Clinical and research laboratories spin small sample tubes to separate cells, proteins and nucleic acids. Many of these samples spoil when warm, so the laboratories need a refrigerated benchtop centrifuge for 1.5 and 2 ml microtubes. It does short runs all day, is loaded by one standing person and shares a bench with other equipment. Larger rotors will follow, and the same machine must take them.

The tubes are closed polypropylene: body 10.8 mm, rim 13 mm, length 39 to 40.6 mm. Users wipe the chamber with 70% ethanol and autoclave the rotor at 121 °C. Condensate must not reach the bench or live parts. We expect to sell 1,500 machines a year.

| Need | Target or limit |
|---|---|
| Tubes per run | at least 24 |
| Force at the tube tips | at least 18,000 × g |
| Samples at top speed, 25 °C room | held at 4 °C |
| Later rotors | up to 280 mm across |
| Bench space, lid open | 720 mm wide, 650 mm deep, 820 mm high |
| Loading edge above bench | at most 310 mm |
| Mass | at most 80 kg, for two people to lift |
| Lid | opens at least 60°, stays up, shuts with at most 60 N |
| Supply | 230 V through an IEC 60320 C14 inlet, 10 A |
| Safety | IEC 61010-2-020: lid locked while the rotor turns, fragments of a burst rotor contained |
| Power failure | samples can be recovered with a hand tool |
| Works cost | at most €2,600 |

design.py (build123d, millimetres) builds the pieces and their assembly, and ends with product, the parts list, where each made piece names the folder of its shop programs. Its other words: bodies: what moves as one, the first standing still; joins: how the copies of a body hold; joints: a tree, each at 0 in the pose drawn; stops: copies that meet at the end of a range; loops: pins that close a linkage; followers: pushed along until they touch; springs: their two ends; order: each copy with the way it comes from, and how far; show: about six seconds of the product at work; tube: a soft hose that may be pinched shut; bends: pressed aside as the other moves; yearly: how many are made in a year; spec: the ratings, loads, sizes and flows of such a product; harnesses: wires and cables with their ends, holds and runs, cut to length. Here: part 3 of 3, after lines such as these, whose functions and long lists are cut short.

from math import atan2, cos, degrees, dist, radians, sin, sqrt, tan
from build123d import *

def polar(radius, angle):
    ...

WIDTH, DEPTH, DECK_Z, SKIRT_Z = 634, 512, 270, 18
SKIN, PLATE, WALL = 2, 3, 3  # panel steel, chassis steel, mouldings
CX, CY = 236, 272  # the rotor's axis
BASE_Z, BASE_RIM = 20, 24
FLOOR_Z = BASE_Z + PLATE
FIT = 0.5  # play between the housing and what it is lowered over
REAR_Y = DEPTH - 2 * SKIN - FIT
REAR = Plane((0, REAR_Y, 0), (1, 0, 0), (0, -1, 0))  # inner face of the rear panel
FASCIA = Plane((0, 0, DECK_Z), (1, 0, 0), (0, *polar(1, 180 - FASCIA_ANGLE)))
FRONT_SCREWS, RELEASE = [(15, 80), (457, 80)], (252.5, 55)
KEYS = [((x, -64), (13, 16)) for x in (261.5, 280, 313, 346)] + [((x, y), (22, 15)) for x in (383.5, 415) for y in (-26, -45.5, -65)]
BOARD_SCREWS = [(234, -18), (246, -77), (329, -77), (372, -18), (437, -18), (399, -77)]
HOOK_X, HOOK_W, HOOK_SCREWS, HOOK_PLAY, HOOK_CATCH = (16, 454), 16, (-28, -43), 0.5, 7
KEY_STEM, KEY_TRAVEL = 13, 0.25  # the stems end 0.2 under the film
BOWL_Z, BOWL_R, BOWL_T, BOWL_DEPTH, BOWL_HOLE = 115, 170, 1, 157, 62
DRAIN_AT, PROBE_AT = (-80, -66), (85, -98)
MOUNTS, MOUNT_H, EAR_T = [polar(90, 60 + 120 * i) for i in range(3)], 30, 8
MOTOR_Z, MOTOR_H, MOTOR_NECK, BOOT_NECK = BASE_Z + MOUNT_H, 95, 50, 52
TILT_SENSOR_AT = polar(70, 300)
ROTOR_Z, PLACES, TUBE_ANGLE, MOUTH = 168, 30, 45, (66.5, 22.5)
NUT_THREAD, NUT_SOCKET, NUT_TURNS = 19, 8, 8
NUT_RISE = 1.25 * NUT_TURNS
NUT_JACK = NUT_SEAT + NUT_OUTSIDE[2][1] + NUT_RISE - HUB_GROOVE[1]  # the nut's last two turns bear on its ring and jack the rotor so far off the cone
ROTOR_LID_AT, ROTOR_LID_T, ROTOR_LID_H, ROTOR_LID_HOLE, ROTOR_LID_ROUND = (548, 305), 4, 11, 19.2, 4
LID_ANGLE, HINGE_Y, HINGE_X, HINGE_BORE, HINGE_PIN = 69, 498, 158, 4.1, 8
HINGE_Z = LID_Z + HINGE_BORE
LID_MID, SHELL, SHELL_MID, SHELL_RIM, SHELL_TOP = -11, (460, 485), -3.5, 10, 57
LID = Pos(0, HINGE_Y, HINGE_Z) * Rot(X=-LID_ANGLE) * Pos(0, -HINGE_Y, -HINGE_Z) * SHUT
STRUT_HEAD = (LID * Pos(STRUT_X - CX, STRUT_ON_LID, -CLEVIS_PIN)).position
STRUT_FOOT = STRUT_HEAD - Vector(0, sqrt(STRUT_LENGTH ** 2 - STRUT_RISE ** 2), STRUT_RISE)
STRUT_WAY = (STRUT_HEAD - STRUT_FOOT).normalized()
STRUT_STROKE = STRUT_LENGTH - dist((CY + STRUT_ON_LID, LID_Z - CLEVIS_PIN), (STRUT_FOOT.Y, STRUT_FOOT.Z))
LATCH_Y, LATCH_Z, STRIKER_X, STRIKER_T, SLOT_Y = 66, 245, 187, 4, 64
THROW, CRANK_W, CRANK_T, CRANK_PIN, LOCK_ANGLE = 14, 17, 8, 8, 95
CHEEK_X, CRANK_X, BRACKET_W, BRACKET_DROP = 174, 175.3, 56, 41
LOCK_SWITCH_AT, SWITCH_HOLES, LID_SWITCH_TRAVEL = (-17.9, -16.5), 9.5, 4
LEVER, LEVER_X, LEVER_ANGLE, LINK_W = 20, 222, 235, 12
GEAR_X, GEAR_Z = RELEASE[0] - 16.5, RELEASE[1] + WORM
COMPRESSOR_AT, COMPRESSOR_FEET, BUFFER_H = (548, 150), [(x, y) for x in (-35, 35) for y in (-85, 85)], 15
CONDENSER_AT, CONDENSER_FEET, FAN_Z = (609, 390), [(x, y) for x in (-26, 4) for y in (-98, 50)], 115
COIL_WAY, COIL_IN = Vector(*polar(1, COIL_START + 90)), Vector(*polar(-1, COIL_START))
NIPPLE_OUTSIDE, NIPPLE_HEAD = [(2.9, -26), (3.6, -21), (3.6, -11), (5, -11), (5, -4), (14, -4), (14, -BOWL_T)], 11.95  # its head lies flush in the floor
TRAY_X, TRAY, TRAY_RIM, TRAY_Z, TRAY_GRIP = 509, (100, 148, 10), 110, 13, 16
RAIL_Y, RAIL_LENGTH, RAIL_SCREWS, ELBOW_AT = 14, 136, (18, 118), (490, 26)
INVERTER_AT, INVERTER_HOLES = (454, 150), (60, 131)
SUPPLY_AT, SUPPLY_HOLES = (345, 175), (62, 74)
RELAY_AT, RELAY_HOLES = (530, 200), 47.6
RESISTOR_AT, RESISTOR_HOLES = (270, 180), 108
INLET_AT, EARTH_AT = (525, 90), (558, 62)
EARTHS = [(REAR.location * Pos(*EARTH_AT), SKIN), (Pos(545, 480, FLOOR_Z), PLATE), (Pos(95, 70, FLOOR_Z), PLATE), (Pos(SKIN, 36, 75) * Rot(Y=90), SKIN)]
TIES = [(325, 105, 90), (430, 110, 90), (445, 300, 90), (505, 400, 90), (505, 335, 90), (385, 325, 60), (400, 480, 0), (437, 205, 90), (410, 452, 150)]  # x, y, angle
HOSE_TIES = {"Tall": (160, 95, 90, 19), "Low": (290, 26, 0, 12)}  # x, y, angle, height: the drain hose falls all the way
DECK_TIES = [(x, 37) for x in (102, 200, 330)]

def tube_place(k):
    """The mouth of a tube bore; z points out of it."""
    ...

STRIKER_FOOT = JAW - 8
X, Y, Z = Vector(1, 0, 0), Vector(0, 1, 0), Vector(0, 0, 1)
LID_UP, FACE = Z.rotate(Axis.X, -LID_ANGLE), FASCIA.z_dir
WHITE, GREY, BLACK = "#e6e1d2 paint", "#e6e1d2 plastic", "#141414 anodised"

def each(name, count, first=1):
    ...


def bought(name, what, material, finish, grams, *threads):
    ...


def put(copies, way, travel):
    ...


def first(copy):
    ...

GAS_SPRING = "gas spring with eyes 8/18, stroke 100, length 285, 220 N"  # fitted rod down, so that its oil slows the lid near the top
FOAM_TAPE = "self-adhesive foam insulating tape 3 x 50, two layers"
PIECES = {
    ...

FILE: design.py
    **bought("Gas spring tube", GAS_SPRING, "mild steel S235", "black paint", 108), **bought("Gas spring rod", GAS_SPRING, "steel C45", "chrome", 76),
    **bought("Strut riser", "aluminium round spacer M6 x 20, plain, outside 12", "aluminium", "aluminium", 4.4),
    **bought("Lagging", FOAM_TAPE, "foam", "black foam", 1.5), **bought("Loop lagging", FOAM_TAPE, "foam", "black foam", 5.5),
    **bought("Boot clamp", "stepless ear hose clamp 105 x 7", "stainless steel 304", "stainless steel", 14),
    **bought("Earth washer", "toothed lock washer DIN 6798 A 4.3", "spring steel", "zinc steel", 0.14),
    **bought("Nut ring", "bore circlip DIN 472 22 x 1, groove 23 x 1.1", "stainless spring steel 301", "stainless steel", 1.1),
    **bought("Code magnet", "samarium-cobalt disc magnet 6 x 3, Sm2Co17, 300 C", "magnet SmCo", "steel", 0.7),  # set in heat-cured epoxy: both go through the autoclave with the rotor
    **bought("Rotor seal", "O-ring 148 x 2, EPDM", "rubber EPDM", "black rubber", 1.7),
    **bought("Microtube", "microtube 1.5 ml", "PP medical", "white plastic", 2.5),  # filled
}
PIECES["Nut ring"]["flexible"] = PIECES["Boot clamp"]["flexible"] = True
PIECES["Microtube"]["prop"] = True
for painted in ("Front screw", "Latch stud"):
    PIECES[painted]["finish"] = WHITE

LINK_FOOT, LINK_HEAD = ([LEVER_X - 2, LATCH_Y + polar(LEVER, LEVER_ANGLE)[0], z + polar(LEVER, LEVER_ANGLE)[1]] for z in (GEAR_Z, LATCH_Z))
TUBE_MOUTHS = [Plane(Pos(CX, CY, ROTOR_Z) * tube_place(k)) for k in (0, PLACES // 2)]
KEY_NUMBERS = range(1, len(KEYS) + 1)
SPINDLE = [CX, CY, ROTOR_Z]


def joint(name, kind, on, moves, at, axis, travel=None, **more):
    return {"name": name, "type": kind, "on": on, "moves": moves, "at": at, "axis": axis, **({"range": travel} if travel else {}), **more}


def earthing(k):
    """The lug goes under the second washer when its harness is laid."""
    inward = Plane(EARTHS[k - 1][0]).z_dir
    return [put(f"Earth stud-{k}", -inward, 30), *[put(f"Earth {name}-{i}", inward, 30) for i in (2 * k - 1, 2 * k) for name in ("washer", "nut")]]


HOSE_MOUNTS = [f"{kind} hose mount-1" for kind in HOSE_TIES]
ORDER = [
    first("Base-1"), put(each("Base nut", 3), X, 30), put(each("Base nut", 6, 4), -X, 30), put(each("Base nut", 9, 7), -Y, 30), put(each("Base nut", 11, 10), Y, 30), *earthing(2), *earthing(3),
    put(each("Foot", 4), -Z, 40), put(each("Foot nut", 4), Z, 40), put(each("Tray rail", 2), -Z, 30), put(each("Rail screw", 4), Z, 30),
    put("Drain elbow-1", Z, 30), put("Elbow nut-1", -Z, 30), put(each("Tie mount", len(TIES)) + HOSE_MOUNTS, Z, 30), put(each("Hatch nut", 6), Z, 30),
    {"group": "drive", "steps": [first("Motor plate-1"), put(each("Motor mount", 3), Z, 50), put(each("Mount screw", 3), -Z, 30), put(["Motor-1", "Motor shaft-1"], Z, 100),
                                 put(each("Motor nut", 3), Z, 160), put("Imbalance sensor-1", Z, 160), put("Sensor screw-1", Z, 160)]},
    put("@drive", -Z, 200), put(each("Hatch screw", 6), -Z, 30),
    {"group": "lock drive", "steps": [first("Gear bracket-1"), put(each("Bracket nut", 2), Z, 70), put(["Gear motor-1", "Gear shaft-1"], X, 50), put(each("Gear screw", 4), -X, 30),
                                      {"group": "drive crank", "steps": [first("Drive crank-1"), put("Link pin-1", -X, 20)]}, put("@drive crank", -X, 30),
                                      put("Set screw-1", Vector(0, *polar(1, LEVER_ANGLE + 90)), 40)]},
    put("@lock drive", Z, 100), put(each("Bracket screw", 2), -Z, 30), put(each("Post", 4), Z, 80), put(each("Post screw", 4), -Z, 40),
    {"group": "guard", "steps": [first("Shelf-1"), put("Guard ring-1", Z, 30)]}, put("@guard", Z, 150), put(each("Shelf screw", 4), Z, 200),
    {"group": "compressor", "steps": [first("Compressor-1"), put(each("Compressor mount", 4), -Z, 30)]},
    put("@compressor", Z, 260), put(["Condenser-1", "Condenser fan-1"], Z, 260), put(each("Cooling screw", 8), -Z, 30), put("Hot gas line-1", Z, 100),
    {"group": "bowl", "steps": [{"group": "coil", "steps": [first("Evaporator-1"), put("Reducer-1", -COIL_WAY, 30), put("Capillary-1", -COIL_WAY, 30)]},
                                {"group": "pan", "steps": [first("Bowl-1"), put("Drain nipple-1", -Z, 30)]},
                                first("@coil"), put("@pan", Z, 200), {"put": ["Lagging-1"], "in_place": "wound"}, {"put": ["Foam jacket-1"], "in_place": "poured"},
                                put("Probe seal-1", Z, 200), put("Temperature probe-1", Z, 200), put("Probe nut-1", -Z, 40)]},
    put("@bowl", Z, 220), put("Drier-1", Z, 220), put("Liquid line-1", Z, 140), {"put": ["Loop lagging-1"], "in_place": "wound"},
    put("Boot-1", Z, 200), put("Boot clamp-1", Z, 200), put("Motor cover-1", Z, 200), put(each("Cover screw", 3), Z, 200),
    {"group": "strut", "steps": [first("Clevis-1"), put(["Gas spring rod-1", "Gas spring tube-1"], Z, 40), put("Clevis pin-1", -X, 40), put("Clevis clip-1", -Y, 30)]},
    put("Strut riser-1", Z, 30), put("@strut", Z, 30), put("Riser screw-1", -Z, 40),
    {"group": "rear", "steps": [first("Rear panel-1"), put(each("Unit stud", 8), Y, 30), put(each("Panel nut", 3), -Y, 30), *earthing(1), put(["Mains inlet-1", "Mains rocker-1"], Y, 50),
                                put(["Inverter-1", "Power supply-1", "Compressor relay-1", "Brake resistor-1"], -Y, 40), put(each("Unit nut", 8), -Y, 160), put(each("Supply screw", 4), Y, 30)]},
    put("@rear", Y, 180), put(each("Panel screw", 3), Y, 30),
    {"group": "housing", "steps": [
        first("Housing-1"), put(each("Latch stud", 4), Z, 30), *earthing(4), put(each("Deck tie mount", len(DECK_TIES)), -Z, 280),
        {"group": "latch", "steps": [
            *[{"group": f"bracket {i}", "steps": [first(f"Latch bracket-{i}"), put(f"Latch bush-{i}", X * s, 40), put([f"Lid switch-{i}", f"Lid plunger-{i}"], -Z, 40), put(f"Switch nut-{i}", Z, 80),
                                                  *([put(["Lock switch-1", "Lock plunger-1"], X, 40), put(each("Switch screw", 2) + ["Stop screw-1"], X, 40),
                                                     put(each("Setting washer", 2), -X, 40), put(each("Setting nut", 2) + ["Stop nut-1"], -X, 40)] if s > 0 else [])]} for i, s in ((1, -1), (2, 1))],
            *[{"group": name, "steps": [first(arm_copy), put(pin_copy, way, 30)]} for name, arm_copy, pin_copy, way in (("lever", "Lever-1", "Link pin-2", -X), ("crank 1", "Crank-1", "Crank pin-1", -X), ("crank 2", "Crank-2", "Crank pin-2", X))],
            first("Latch shaft-1"), put("@lever", -X, 200), put("Cross pin-2", Vector(0, *polar(1, LEVER_ANGLE - 90)), 30), put("@bracket 1", -X, 60), put("@bracket 2", X, 60),
            put("@crank 1", -X, 50), put("@crank 2", X, 50), put(["Cross pin-1", "Cross pin-3"], Z, 40)]},
        put("@latch", -Z, 280), put(each("Latch nut", 4), -Z, 280),
        *[step for i in (1, 2) for step in ({"group": f"hinge {i}", "steps": [first(f"Hinge block-{2 * i - 1}"), put(f"Hinge pin-{i}", X, 30), put(f"Hinge leaf-{i}", X, 70), put(f"Hinge block-{2 * i}", X, 40)]}, put(f"@hinge {i}", Z, 30))],
        put(each("Block screw", 4), -Z, 280)]},
    {"put": ["@housing"], "path": [Z * 32, Y * 7, Z * 310]}, put(each("Housing screw", 3), Y, 30), put(each("Housing screw", 6, 4), -X, 30), put(each("Housing screw", 9, 7), X, 30),
    put(["Gasket-1", "Slot surround-1", "Slot surround-2"], Z, 50),
    {"put": ["Link-1"], "path": [[-8, 0, 0], [0, 0, 16], [0, -90, 0]]}, {"put": ["Link clip-1"], "path": [[0, 0, 30], [0, -90, 0]]}, {"put": ["Link clip-2"], "path": [[0, 0, 14], [0, -90, 0]]},
    put("Strut grommet-1", STRUT_WAY, 110),
    {"group": "lid", "steps": [
        first("Lid plate-1"), put(each("Striker", 2) + ["Strut plate-1", "Lid beam-1"], LID_UP, 110), put(each("Leaf nut", 4) + each("Liner standoff", 4), LID_UP, 40), put("Clevis-2", -LID_UP, 30), put("Clevis screw-1", LID_UP, 50),
        put(["Window-1", "Lid foam-1"], -LID_UP, 80), {"group": "shell", "steps": [first("Lid shell-1"), put(["Window-2", *each("Shell insert", 4)], -LID_UP, 80)]}, put("@shell", LID_UP, 60),
        put(each("Shell screw", 4), -LID_UP, 80), put("Lid liner-1", -LID_UP, 80), put(each("Liner screw", 4), -LID_UP, 80)]},
    put("@lid", LID_UP, 120), put(each("Leaf screw", 4), -LID_UP, 25), put("Clevis pin-2", -X, 60), put("Clevis clip-2", -Y, 30),
    {"group": "front", "steps": [first("Front panel-1"), put("Keypad film-1", FACE, 20), put("Display pane-1", -FACE, 120), {"group": "board", "steps": [first("Control board-1"), put("Display-1", FACE, 30),
                                 *[put([f"Key switch-{k}", f"Key stem-{k}"], FACE, 20) for k in KEY_NUMBERS]]},
                                 put("@board", -FACE, 120), put(each("Panel hook", 2), -FACE, 120), put(each("Board screw", len(BOARD_SCREWS)) + each("Hook screw", 4), -FACE, 120)]},
    {"put": ["@front"], "path": [-Z * (HOOK_CATCH + 1), -Y * 80]}, put(each("Front screw", 2), -Y, 60), put("Tray-1", -Y, 170),
    {"group": "rotor", "steps": [first("Rotor-1"), put("Rotor hub-1", -Z, 90), put("Code ring-1", -Z, 30), put(each("Code magnet", 2), -Z, 30), put("Rotor nut-1", Z, 60), put("Nut ring-1", Z, 30)]},
    put("@rotor", Z, 130), *[{"put": [f"Microtube-{i + 1}"], "path": [mouth.z_dir * 42, Z * 110]} for i, mouth in enumerate(TUBE_MOUTHS)],
    {"group": "rotor lid", "steps": [first("Rotor lid-1"), put("Rotor knob-1", Z, 20), put("Knob collar-1", -Z, 20), put("Rotor seal-1", -Z, 20)]}, put("@rotor lid", Z, 30),
]


def end(on, by, at, out, row=X, **more):
    return {"on": on + "-1" * (not on[-1].isdigit()), "by": by, "at": Vector(at), "out": Vector(out), "row": row, **more}


def behind(place, across, up, forward):
    """A point on a unit of the rear panel."""
    return REAR.from_local_coords((place[0] + across, place[1] + up, forward))


def lug(k, out):
    stud = Plane(EARTHS[k - 1][0])
    return end(f"Earth stud-{k}", "ring M4", stud.from_local_coords((0, 0, 3.7)), out, stud.z_dir)


def tie(number, bundle):
    x, y, angle = TIES[number - 1]
    return {"tie": f"Tie mount-{number}", "at": [x, y, FLOOR_Z + 5 + bundle / 2], "along": [*polar(1, angle), 0]}


def fork(*at, along=Y):
    return {"at": at, "along": along}


def wires(size, amps, *nets):
    """Each net is its name, its colour, then the pins that it joins in a chain."""
    return [[net, a, b, f"{size} {colour}", amps] for net, colour, *pins in map(str.split, nets) for a, b in zip(pins, pins[1:])]


HARNESSES = [
    {"name": "Mains", "after": "Panel screw-1",
     "ends": {"inlet": end("Mains inlet", "spade 4.8", behind(INLET_AT, 0, 0, 22), -Y, pitch=9), "earth": lug(1, -X), "base": lug(2, -X),
              "inverter": end("Inverter", "ferrule", behind(INVERTER_AT, 22, -59.5, 45), -Z, pitch=7.5), "supply": end("Power supply", "ferrule", behind(SUPPLY_AT, -22, -49.5, 11), -Z, pitch=9.5),
              "relay": end("Compressor relay", "ferrule", behind(RELAY_AT, 0, 12, 23), -Y, pitch=25), "fan": end("Condenser", "lead", (CONDENSER_AT[0] - 56, CONDENSER_AT[1] + 71, FLOOR_Z + FAN_Z), Y, pitch=3),
              "compressor": end("Compressor", "spade 6.3", (COMPRESSOR_AT[0] - 40, COMPRESSOR_AT[1] + 108, FLOOR_Z + 60), Y, pitch=9)},
     "holds": {"a": fork(505, 440, 60, along=Z), "b": fork(505, 445, 130, along=Z), "t4": tie(4, 6), "t5": tie(5, 6), "t7": tie(7, 5)},
     "runs": [["inlet", 55, "a", 55, "t4", 68, "t5", 95, "compressor"], ["a", 90, "earth"], ["a", 70, "base"], ["a", 50, "inverter", 110, "t7", 140, "supply"], ["a", 75, "b", 110, "relay"], ["b", 65, "fan"]],
     "wires": wires("1 mm2", 7, "L brown inverter.1 inlet.1 relay.1", "N blue inverter.2 inlet.2 compressor.2", "PE green-yellow inlet.3 earth.1 inverter.3", "PE green-yellow inlet.3 base.1 compressor.3")
     + wires("0.75 mm2", 3, "COLD black relay.2 compressor.1")
     + wires("0.75 mm2", 0.4, "L brown inverter.1 supply.1", "N blue inverter.2 supply.2", "PE green-yellow inverter.3 supply.3", "L brown relay.1 fan.1", "N blue compressor.2 fan.2", "PE green-yellow compressor.3 fan.3")},  # the fan runs whenever the mains is on
    {"name": "Housing earth", "after": "Housing screw-9", "ends": {"base": lug(3, -X), "housing": lug(4, Y)},
     "runs": [["base", 120, "housing"]], "wires": wires("1 mm2", 7, "PE green-yellow base.1 housing.1")},
    {"name": "Motor", "after": "Post screw-4",
     "ends": {"inverter": end("Inverter", "ferrule", behind(INVERTER_AT, -18, -59.5, 75), -Z, pitch=7), "motor": end("Motor", "Mini-Fit 2x3", (CX + 72, CY, MOTOR_Z + 17), X, Y)},
     "holds": {"t6": tie(6, 7)}, "runs": [{"via": ["inverter", 172, "t6", 110, "motor"], "cover": "braid"}],
     "wires": wires("0.75 mm2", 4, "U brown inverter.1 motor.1", "V black inverter.2 motor.2", "W grey inverter.3 motor.3", "PE green-yellow inverter.4 motor.4")
     + wires("0.5 mm2 600 V", 0.01, "PTC1 white inverter.5 motor.5", "PTC2 white inverter.6 motor.6")},
    {"name": "Brake", "after": "Panel screw-1",
     "ends": {"inverter": end("Inverter", "ferrule", behind(INVERTER_AT, -36, -50, 45), -X, Z, pitch=7), "resistor": end("Brake resistor", "lead", behind(RESISTOR_AT, 0, -49, 12), -Z, pitch=6)},
     "holds": {"a": {"by": "tape", "on": "Rear panel-1", "at": [335, REAR_Y - 2.5, 88], "along": X}},
     "runs": [["inverter", 105, "a", 90, "resistor"]], "wires": wires("0.75 mm2", 1, "DC+ red inverter.1 resistor.1", "BRAKE white inverter.2 resistor.2")},
    {"name": "Control", "after": "Panel screw-1",
     "ends": {"board": {"board": "Control board-1", "ref": "J1"}, "supply": end("Power supply", "ferrule", behind(SUPPLY_AT, 12, -49.5, 11), -Z, pitch=9.5),
              "inverter": end("Inverter", "ferrule", behind(INVERTER_AT, 10, -59.5, 125), -Z, pitch=3.5), "relay": end("Compressor relay", "ferrule", behind(RELAY_AT, 0, -12, 23), -Y, pitch=25)},
     "holds": {"t2": tie(2, 5), "t8": tie(8, 5), "t3": tie(3, 5), "t9": tie(9, 3), "a": fork(455, 355, 40),
               "b": {"by": "tape", "on": "Inverter-1", "at": behind(INVERTER_AT, 37.5, -10, 105), "along": Z}},
     "runs": [{"via": ["board", 250, [400, 35, 100], "t2", 98, "t8", 98, "t3", 60, "a"], "cover": "grey sleeve"}, ["a", 60, "inverter"], ["a", 118, "t9", 140, "supply"],
              {"via": ["a", 130, [497, 390, 80], "b", 125, "relay"], "cover": "grey sleeve"}],
     "wires": wires("AWG22", 0.8, "VIN red board.1 supply.1", "GND black board.2 supply.2")
     + wires("AWG24", 0.02, "A white board.3 inverter.1", "B green board.4 inverter.2", "LOCKED violet board.5 inverter.3", "GND black board.6 inverter.4", "+24V red board.7 relay.1", "COOL yellow board.8 relay.2")},
    {"name": "Sensors", "after": "Post screw-4",
     "ends": {"board": {"board": "Control board-1", "ref": "J2"}, "lock": end("Gear motor", "solder", (RELEASE[0], LATCH_Y + 92, RELEASE[1]), Y, pitch=20),
              "probe": end("Temperature probe", "lead", (CX + PROBE_AT[0], CY + PROBE_AT[1], BOWL_Z - 12), -Z, pitch=2), "speed": end("Motor", "JST XH 4", (CX - 20, CY - 66, MOTOR_Z + 15), -Y),
              "tilt": end("Imbalance sensor", "lead", Vector(CX, CY, MOTOR_Z + EAR_T + 3) + Vector(TILT_SENSOR_AT) + Vector(polar(14, 30)), polar(1, 30), Vector(polar(1, 120)), pitch=2)},
     "holds": {"t1": tie(1, 6), "a": fork(322, 150, 45), "b": fork(280, 172, 72, along=-X)},
     "runs": [{"via": ["board", 235, [318, 35, 100], "t1", 50, "a"], "cover": "grey sleeve"}, ["a", 70, "probe"], ["a", 115, [320, 215, 55], "tilt"], ["a", 60, "b", 42, "lock"], ["b", 90, [230, 175, 76], "speed"]],
     "wires": wires("AWG24", 0.3, "LOCK+ red board.1 lock.1", "LOCK- blue board.2 lock.2")
     + wires("AWG26", 0.02, "PROBE white board.3 probe.1", "GND black board.4 probe.2", "+5V red board.5 speed.1", "GND black board.6 speed.2", "TACHO yellow board.7 speed.3", "CODE green board.8 speed.4",
             "+5V red board.9 tilt.1", "GND black board.10 tilt.2", "TILT orange board.11 tilt.3")},
    {"name": "Interlock", "after": "Latch nut-1",
     "ends": {"board": {"board": "Control board-1", "ref": "J3"}, "lock": end("Lock switch", "solder", (CX + CHEEK_X + 3.2, LATCH_Y + LOCK_SWITCH_AT[0] - 9.3, LATCH_Z + LOCK_SWITCH_AT[1] - 4.4), -Y, Z, pitch=7.2),
              **{side: end(f"Lid switch-{k}", "solder", (CX + s * STRIKER_X, LATCH_Y, LATCH_Z - BRACKET_DROP - 20), -Z, pitch=6) for k, side, s in ((1, "left", -1), (2, "right", 1))}},
     "holds": {"a": fork(392, 28, 190, along=Z), **{f"t{k}": {"tie": f"Deck tie mount-{k}", "at": [*p, DECK_Z - SKIN - 6.5], "along": X} for k, p in enumerate(DECK_TIES, 1)}},
     "runs": [["board", 70, "a", 110, "t3", 132, "t2", 100, "t1", 145, [70, 30, 190], "left"], ["a", 50, "lock"], ["a", 65, "right"]],
     "wires": wires("AWG24", 0.02, "+24V red board.1 left.1", "LEFT white left.2 right.1", "DOWN yellow board.2 right.2 lock.1", "LOCKED violet lock.2 board.3")},
    {"name": "Drain", "after": "Post screw-4",
     "ends": {"bowl": end("Drain nipple", "fitting", (CX + DRAIN_AT[0], CY + DRAIN_AT[1], BOWL_Z + NIPPLE_OUTSIDE[0][1]), -Z), "tray": end("Drain elbow", "fitting", (ELBOW_AT[0] - 18, ELBOW_AT[1], FLOOR_Z + 9), -X, Y)},
     "holds": {kind: {"tie": f"{kind} hose mount-1", "at": [x, y, FLOOR_Z + high + 4], "along": [*polar(1, angle), 0]} for kind, (x, y, angle, high) in HOSE_TIES.items()},
     "runs": [["bowl", 143, "Tall", 178, [190, 34, 43], "Low", 184, "tray"]], "cables": [{"kind": "PU hose 8x6", "d": 8, "from": "bowl", "to": "tray"}]},
]


def act(name, moves, start, stop, grip, at, by, curve):
    return {"act": name, "joint": moves, "from": start, "to": stop, "grip": grip, "at": at, "hold": "Base-1", "by": by, "curve": curve, "source": "worked"}


CLINCHED = {"Base": each("Base nut", 11) + each("Hatch nut", 6) + each("Earth stud", 3, 2), "Rear panel": ["Earth stud-1"] + each("Unit stud", 8) + each("Panel nut", 3),
            "Housing": ["Earth stud-4"] + each("Latch stud", 4), "Lid plate": each("Leaf nut", 4) + each("Liner standoff", 4), "Gear bracket": each("Bracket nut", 2)}

product = {
    "name": "Refrigerated benchtop centrifuge",
    "yearly": 1500,
    "pieces": PIECES,
    "bodies": {
        "frame": [],
        "lid": ["Lid plate-1", "Lid shell-1", "Lid liner-1", "Lid foam-1", "Lid beam-1", "Strut plate-1", "Clevis-2", "Clevis screw-1", "Clevis pin-2", "Clevis clip-2", *each("Window", 2), *each("Striker", 2), *each("Hinge leaf", 2),
                *each("Leaf screw", 4), *each("Leaf nut", 4), *each("Shell screw", 4), *each("Shell insert", 4), *each("Liner screw", 4), *each("Liner standoff", 4)],
        "strut rod": ["Gas spring rod-1"], "strut tube": ["Gas spring tube-1"],
        "latch": ["Latch shaft-1", "Lever-1", "Link pin-2", "Link clip-2", *each("Crank", 2), *each("Crank pin", 2), *each("Cross pin", 3)],
        "drive crank": ["Gear shaft-1", "Drive crank-1", "Set screw-1", "Link pin-1", "Link clip-1"], "link": ["Link-1"],
        "left plunger": ["Lid plunger-1"], "right plunger": ["Lid plunger-2"], "lock plunger": ["Lock plunger-1"],
        "spindle": ["Motor shaft-1"], "rotor": ["Rotor-1", "Rotor hub-1", "Code ring-1", "Nut ring-1", "Microtube-2", *each("Code magnet", 2)],
        "rotor nut": ["Rotor nut-1"], "tube": ["Microtube-1"], "rotor lid": ["Rotor lid-1", "Rotor seal-1", "Rotor knob-1", "Knob collar-1"],
        "tray": ["Tray-1"], "fan": ["Condenser fan-1"], "rocker": ["Mains rocker-1"], **{f"stem {k}": [f"Key stem-{k}"] for k in KEY_NUMBERS}},
    "joins": [
        *[[c, "Base-1", "glue"] for c in each("Tie mount", len(TIES)) + HOSE_MOUNTS], *[[c, "Housing-1", "glue"] for c in each("Deck tie mount", len(DECK_TIES))],
        ["Guard ring-1", "Shelf-1", "weld"], ["Drain nipple-1", "Bowl-1", "weld"], ["Lagging-1", "Evaporator-1", "glue"], ["Loop lagging-1", "Evaporator-1", "glue"],
        ["Foam jacket-1", "Shelf-1", "glue"], ["Foam jacket-1", "Bowl-1", "overmould"],
        ["Evaporator-1", "Bowl-1", "solder"], ["Reducer-1", "Evaporator-1", "solder"], ["Capillary-1", "Reducer-1", "solder"], ["Capillary-1", "Drier-1", "solder"], ["Liquid line-1", "Drier-1", "solder"], ["Liquid line-1", "Condenser-1", "solder"],
        ["Evaporator-1", "Compressor-1", "solder"], ["Hot gas line-1", "Compressor-1", "solder"], ["Hot gas line-1", "Condenser-1", "solder"],  # the coil is soft-soldered to the bowl; the lines are brazed by torch
        ["Boot clamp-1", "Boot-1", "clamp"], ["Boot-1", "Bowl-1", "glue"], ["Gasket-1", "Bowl-1", "clamp"],  # the boot is bedded in silicone sealant
        *[[c, "Housing-1", "snap"] for c in each("Slot surround", 2) + ["Strut grommet-1"]], ["Mains inlet-1", "Rear panel-1", "snap"],
        *[[c, f"{sheet}-1", "press"] for sheet, clinched in CLINCHED.items() for c in clinched],  # self-clinching: the sheet flows into their undercuts
        *[[f"{a}-{i}", f"{b}-{i}", "press"] for a, b in (("Latch bush", "Latch bracket"), ("Crank pin", "Crank")) for i in (1, 2)], *[[f"Clevis clip-{i}", f"Clevis pin-{i}", "snap"] for i in (1, 2)],
        *[[f"Cross pin-{i + 1}", c, "press"] for i, hub in enumerate(("Crank-1", "Lever-1", "Crank-2")) for c in (hub, "Latch shaft-1")],
        ["Link pin-1", "Drive crank-1", "press"], ["Link pin-2", "Lever-1", "press"], ["Link clip-1", "Link pin-1", "snap"], ["Link clip-2", "Link pin-2", "snap"],
        *[[f"Hinge pin-{(i + 1) // 2}", f"Hinge block-{i}", "press"] for i in range(1, 5)], *[[c, "Lid plate-1", "weld"] for c in each("Striker", 2) + ["Strut plate-1", "Lid beam-1"]],
        *[[c, "Lid shell-1", "press"] for c in each("Shell insert", 4)],  # knurled inserts, set with heat
        ["Lid foam-1", "Lid plate-1", "glue"], ["Lid liner-1", "Lid plate-1", "glue"], ["Window-1", "Lid plate-1", "glue"], ["Window-2", "Lid shell-1", "glue"],  # liner and windows are bedded in silicone sealant
        ["Keypad film-1", "Front panel-1", "glue"], ["Display pane-1", "Keypad film-1", "glue"], *[[c, "Control board-1", "solder"] for c in ["Display-1", *each("Key switch", len(KEYS))]],
        ["Rotor hub-1", "Rotor-1", "press"], ["Code ring-1", "Rotor hub-1", "press"], *[[c, "Code ring-1", "glue"] for c in each("Code magnet", 2)], ["Nut ring-1", "Rotor hub-1", "snap"],
        ["Knob collar-1", "Rotor knob-1", "press"], ["Microtube-2", "Rotor-1", "rests"]],  # the balancing tube lifts out like the first
    "joints": [
        joint("lid", "hinge", "frame", "lid", [CX, HINGE_Y, HINGE_Z], X, [0, LID_ANGLE]),  # 0 is open, with the gas spring at its full length
        joint("strut swing", "hinge", "frame", "strut rod", STRUT_FOOT, X, [0, 6]),
        joint("strut stroke", "slide", "strut rod", "strut tube", STRUT_HEAD, STRUT_WAY, [-STRUT_STROKE, 0]),
        joint("lock", "hinge", "frame", "drive crank", [LEVER_X, LATCH_Y, GEAR_Z], -X, [0, LOCK_ANGLE], after={"lid": LID_ANGLE}, holds_by=["Gear motor-1", "Gear shaft-1"]),
        joint("link", "hinge", "drive crank", "link", LINK_FOOT, X, [0, LOCK_ANGLE]),
        joint("latch", "hinge", "frame", "latch", [CX, LATCH_Y, LATCH_Z], -X, [0, LOCK_ANGLE]),
        *[joint(f"{side} switch", "slide", "frame", f"{side} plunger", [CX + s * STRIKER_X, LATCH_Y, LATCH_Z + STRIKER_FOOT], -Z, [0, 6]) for side, s in (("left", -1), ("right", 1))],
        joint("lock switch", "slide", "frame", "lock plunger", [CX + CHEEK_X + 3.2, LATCH_Y - 9, LATCH_Z - THROW], -Y, [0, 1]),
        joint("spin", "hinge", "frame", "spindle", SPINDLE, Z),
        joint("rotor lift", "slide", "spindle", "rotor", SPINDLE, Z, [0, 45], comes_out=True),  # the clamped cone drives the rotor by friction; once off its thread, the nut comes away with the rotor
        joint("rotor nut", "screw", "spindle", "rotor nut", SPINDLE, Z, [0, 360 * NUT_TURNS], pitch=1.25, comes_out=True),
        joint("tube", "slide", "rotor", "tube", TUBE_MOUTHS[0].origin, TUBE_MOUTHS[0].z_dir, [0, 40], loose=True),
        joint("rotor lid", "slide", "frame", "rotor lid", [*ROTOR_LID_AT, DECK_Z], Z, [0, 60], loose=True),
        joint("tray", "slide", "frame", "tray", [TRAY_X, 0, TRAY_Z], -Y, [0, TRAY[1]], comes_out=True),
        joint("fan", "hinge", "frame", "fan", [CONDENSER_AT[0] - 55, CONDENSER_AT[1] - 15, FLOOR_Z + FAN_Z], X),
        *[joint(f"stem {k}", "slide", "frame", f"stem {k}", FASCIA.from_local_coords(at), -FACE, [0, KEY_TRAVEL]) for k, (at, _) in zip(KEY_NUMBERS, KEYS)],
        joint("mains", "hinge", "frame", "rocker", [INLET_AT[0], DEPTH - FIT, INLET_AT[1] + 14], Z, [0, 18])],

    "stops": [{"joint": "lid", "at": 0, "between": ["Gas spring tube-1", "Gas spring rod-1"]}, {"joint": "lid", "at": LID_ANGLE, "between": ["Lid liner-1", "Gasket-1"]},
              {"joint": "lock", "at": 0, "between": ["Crank-2", "Stop screw-1"]}, {"joint": "lock", "at": LOCK_ANGLE, "between": ["Crank pin-2", "Striker-2"]},
              {"joint": "rotor lift", "at": 0, "between": ["Rotor hub-1", "Motor shaft-1"]}, {"joint": "rotor nut", "at": 0, "between": ["Rotor nut-1", "Rotor hub-1"]},
              {"joint": "tray", "at": 0, "between": ["Tray-1", "Tray rail-1"]}],
    "loops": [{"between": ["strut tube", "lid"], "at": STRUT_HEAD, "axis": X}, {"between": ["link", "latch"], "at": LINK_HEAD, "axis": X}],
    "followers": [{"joint": "left switch", "between": ["Lid plunger-1", "Striker-1"], "toward": -1}, {"joint": "right switch", "between": ["Lid plunger-2", "Striker-2"], "toward": -1},
                  {"joint": "lock switch", "between": ["Lock plunger-1", "Crank-2"], "toward": -1}, {"joint": "rotor lift", "between": ["Nut ring-1", "Rotor nut-1"], "toward": -1}],
    "bends": [["Gasket-1", "Lid liner-1"]],
    "springs": [{"copy": "Gas spring rod-1", "from": ["frame", STRUT_FOOT], "to": ["lid", STRUT_HEAD]}],
    "harnesses": HARNESSES,
    "order": ORDER,
    "show": [{"move": {"spin": 360}, "seconds": 1}, {"move": {"lid": LID_ANGLE}, "seconds": 1.2}, {"move": {"lock": LOCK_ANGLE}, "seconds": 0.6}, {"light": True, "seconds": 0.3},
             {"move": {"spin": 2520, "fan": 1080}, "seconds": 1.5, "steady": True}, {"move": {"lock": 0}, "seconds": 0.6}, {"move": {"lid": 0}, "seconds": 1.2}],
    "spec": {
        "size": [WIDTH, None, None], "volts": 230, "watts": 1650, "rpm": 14000, "rcf": 20800, "range_c": [-9, 40],
        "mates": [["Rotor-1", "tube 1.5 hole"]], "wetted": ["Microtube-1"], "meets": ["water", "ethanol"],
        "work": [{"drive": "lock", "by": "motor", "out": "latch", "travel": LOCK_ANGLE, "newtons": 500, "rated": 1500}],  # torques in N mm; the board's current limit holds the motor to 1.5 N m
        "flows": [{"of": "water", "bar": 0, "in": [CX + DRAIN_AT[0], CY + DRAIN_AT[1], BOWL_Z], "out": [*ELBOW_AT, BASE_Z - 2], "bore": 3.5}],
        "loads": [{"joint": "rotor nut", "newton_metres": 5}],
        "acts": [
            act("rocker switch", "mains", 0, 18, "Mains rocker-1", [INLET_AT[0] - 7, DEPTH - FIT + 4, INLET_AT[1] + 14], ["the switch's toggle spring"], [[0, 0], [8, 5], [10, 1], [18, 6]]),
            act("lift", "rotor lift", NUT_RISE, NUT_JACK, "Rotor-1", [CX + 82, CY, ROTOR_Z + 30], ["weight"], [[NUT_RISE, -22], [NUT_JACK, -22]]),
            act("rotor fix", "rotor nut", 360 * NUT_TURNS, 0, "Rotor nut-1", [CX, CY, ROTOR_Z + 52], [["Rotor nut-1", "Rotor hub-1"]], [[360 * NUT_TURNS, 10], [60, 20], [0, 5000]]),
            act("tube from hole", "tube", 0, 40, "Microtube-1", TUBE_MOUTHS[0].from_local_coords((0, 0, 4)), [["Microtube-1", "Rotor-1"]], [[0, 0.03], [40, 0.02]]),
            act("lift", "rotor lid", 0, 60, "Rotor knob-1", [*ROTOR_LID_AT, DECK_Z + ROTOR_LID_H + 8], ["weight"], [[0, 2.5], [60, 2.5]]),
            act("door", "lid", 0, LID_ANGLE - 0.3, "Lid shell-1", (LID * Pos(SHELL[0] / 2 - 10, SHELL_MID - SHELL[1] / 2 + 10, SHELL_TOP - 3)).position, ["Gas spring rod-1", ["Lid liner-1", "Gasket-1"]],
                [[0, 15], [35, 12], [67, 7], [LID_ANGLE - 0.3, 53]]),  # the lid switches then start the lock, which draws the lid down the rest
            act("key press", "stem 10", 0, KEY_TRAVEL, "Key stem-10", FASCIA.from_local_coords(KEYS[-1][0]), ["the switch's snap dome"], [[0, 0], [0.15, 2.5], [0.2, 1.5], [KEY_TRAVEL, 4]]),  # the finger presses the film's dome, and that the stem
            act("drawer", "tray", 0, TRAY[1], "Tray-1", [TRAY_X, 6 - TRAY_GRIP, TRAY_Z - 1], [["Tray-1", "Tray rail-1"]], [[0, 0.15], [TRAY[1], 0.1]])]},
}
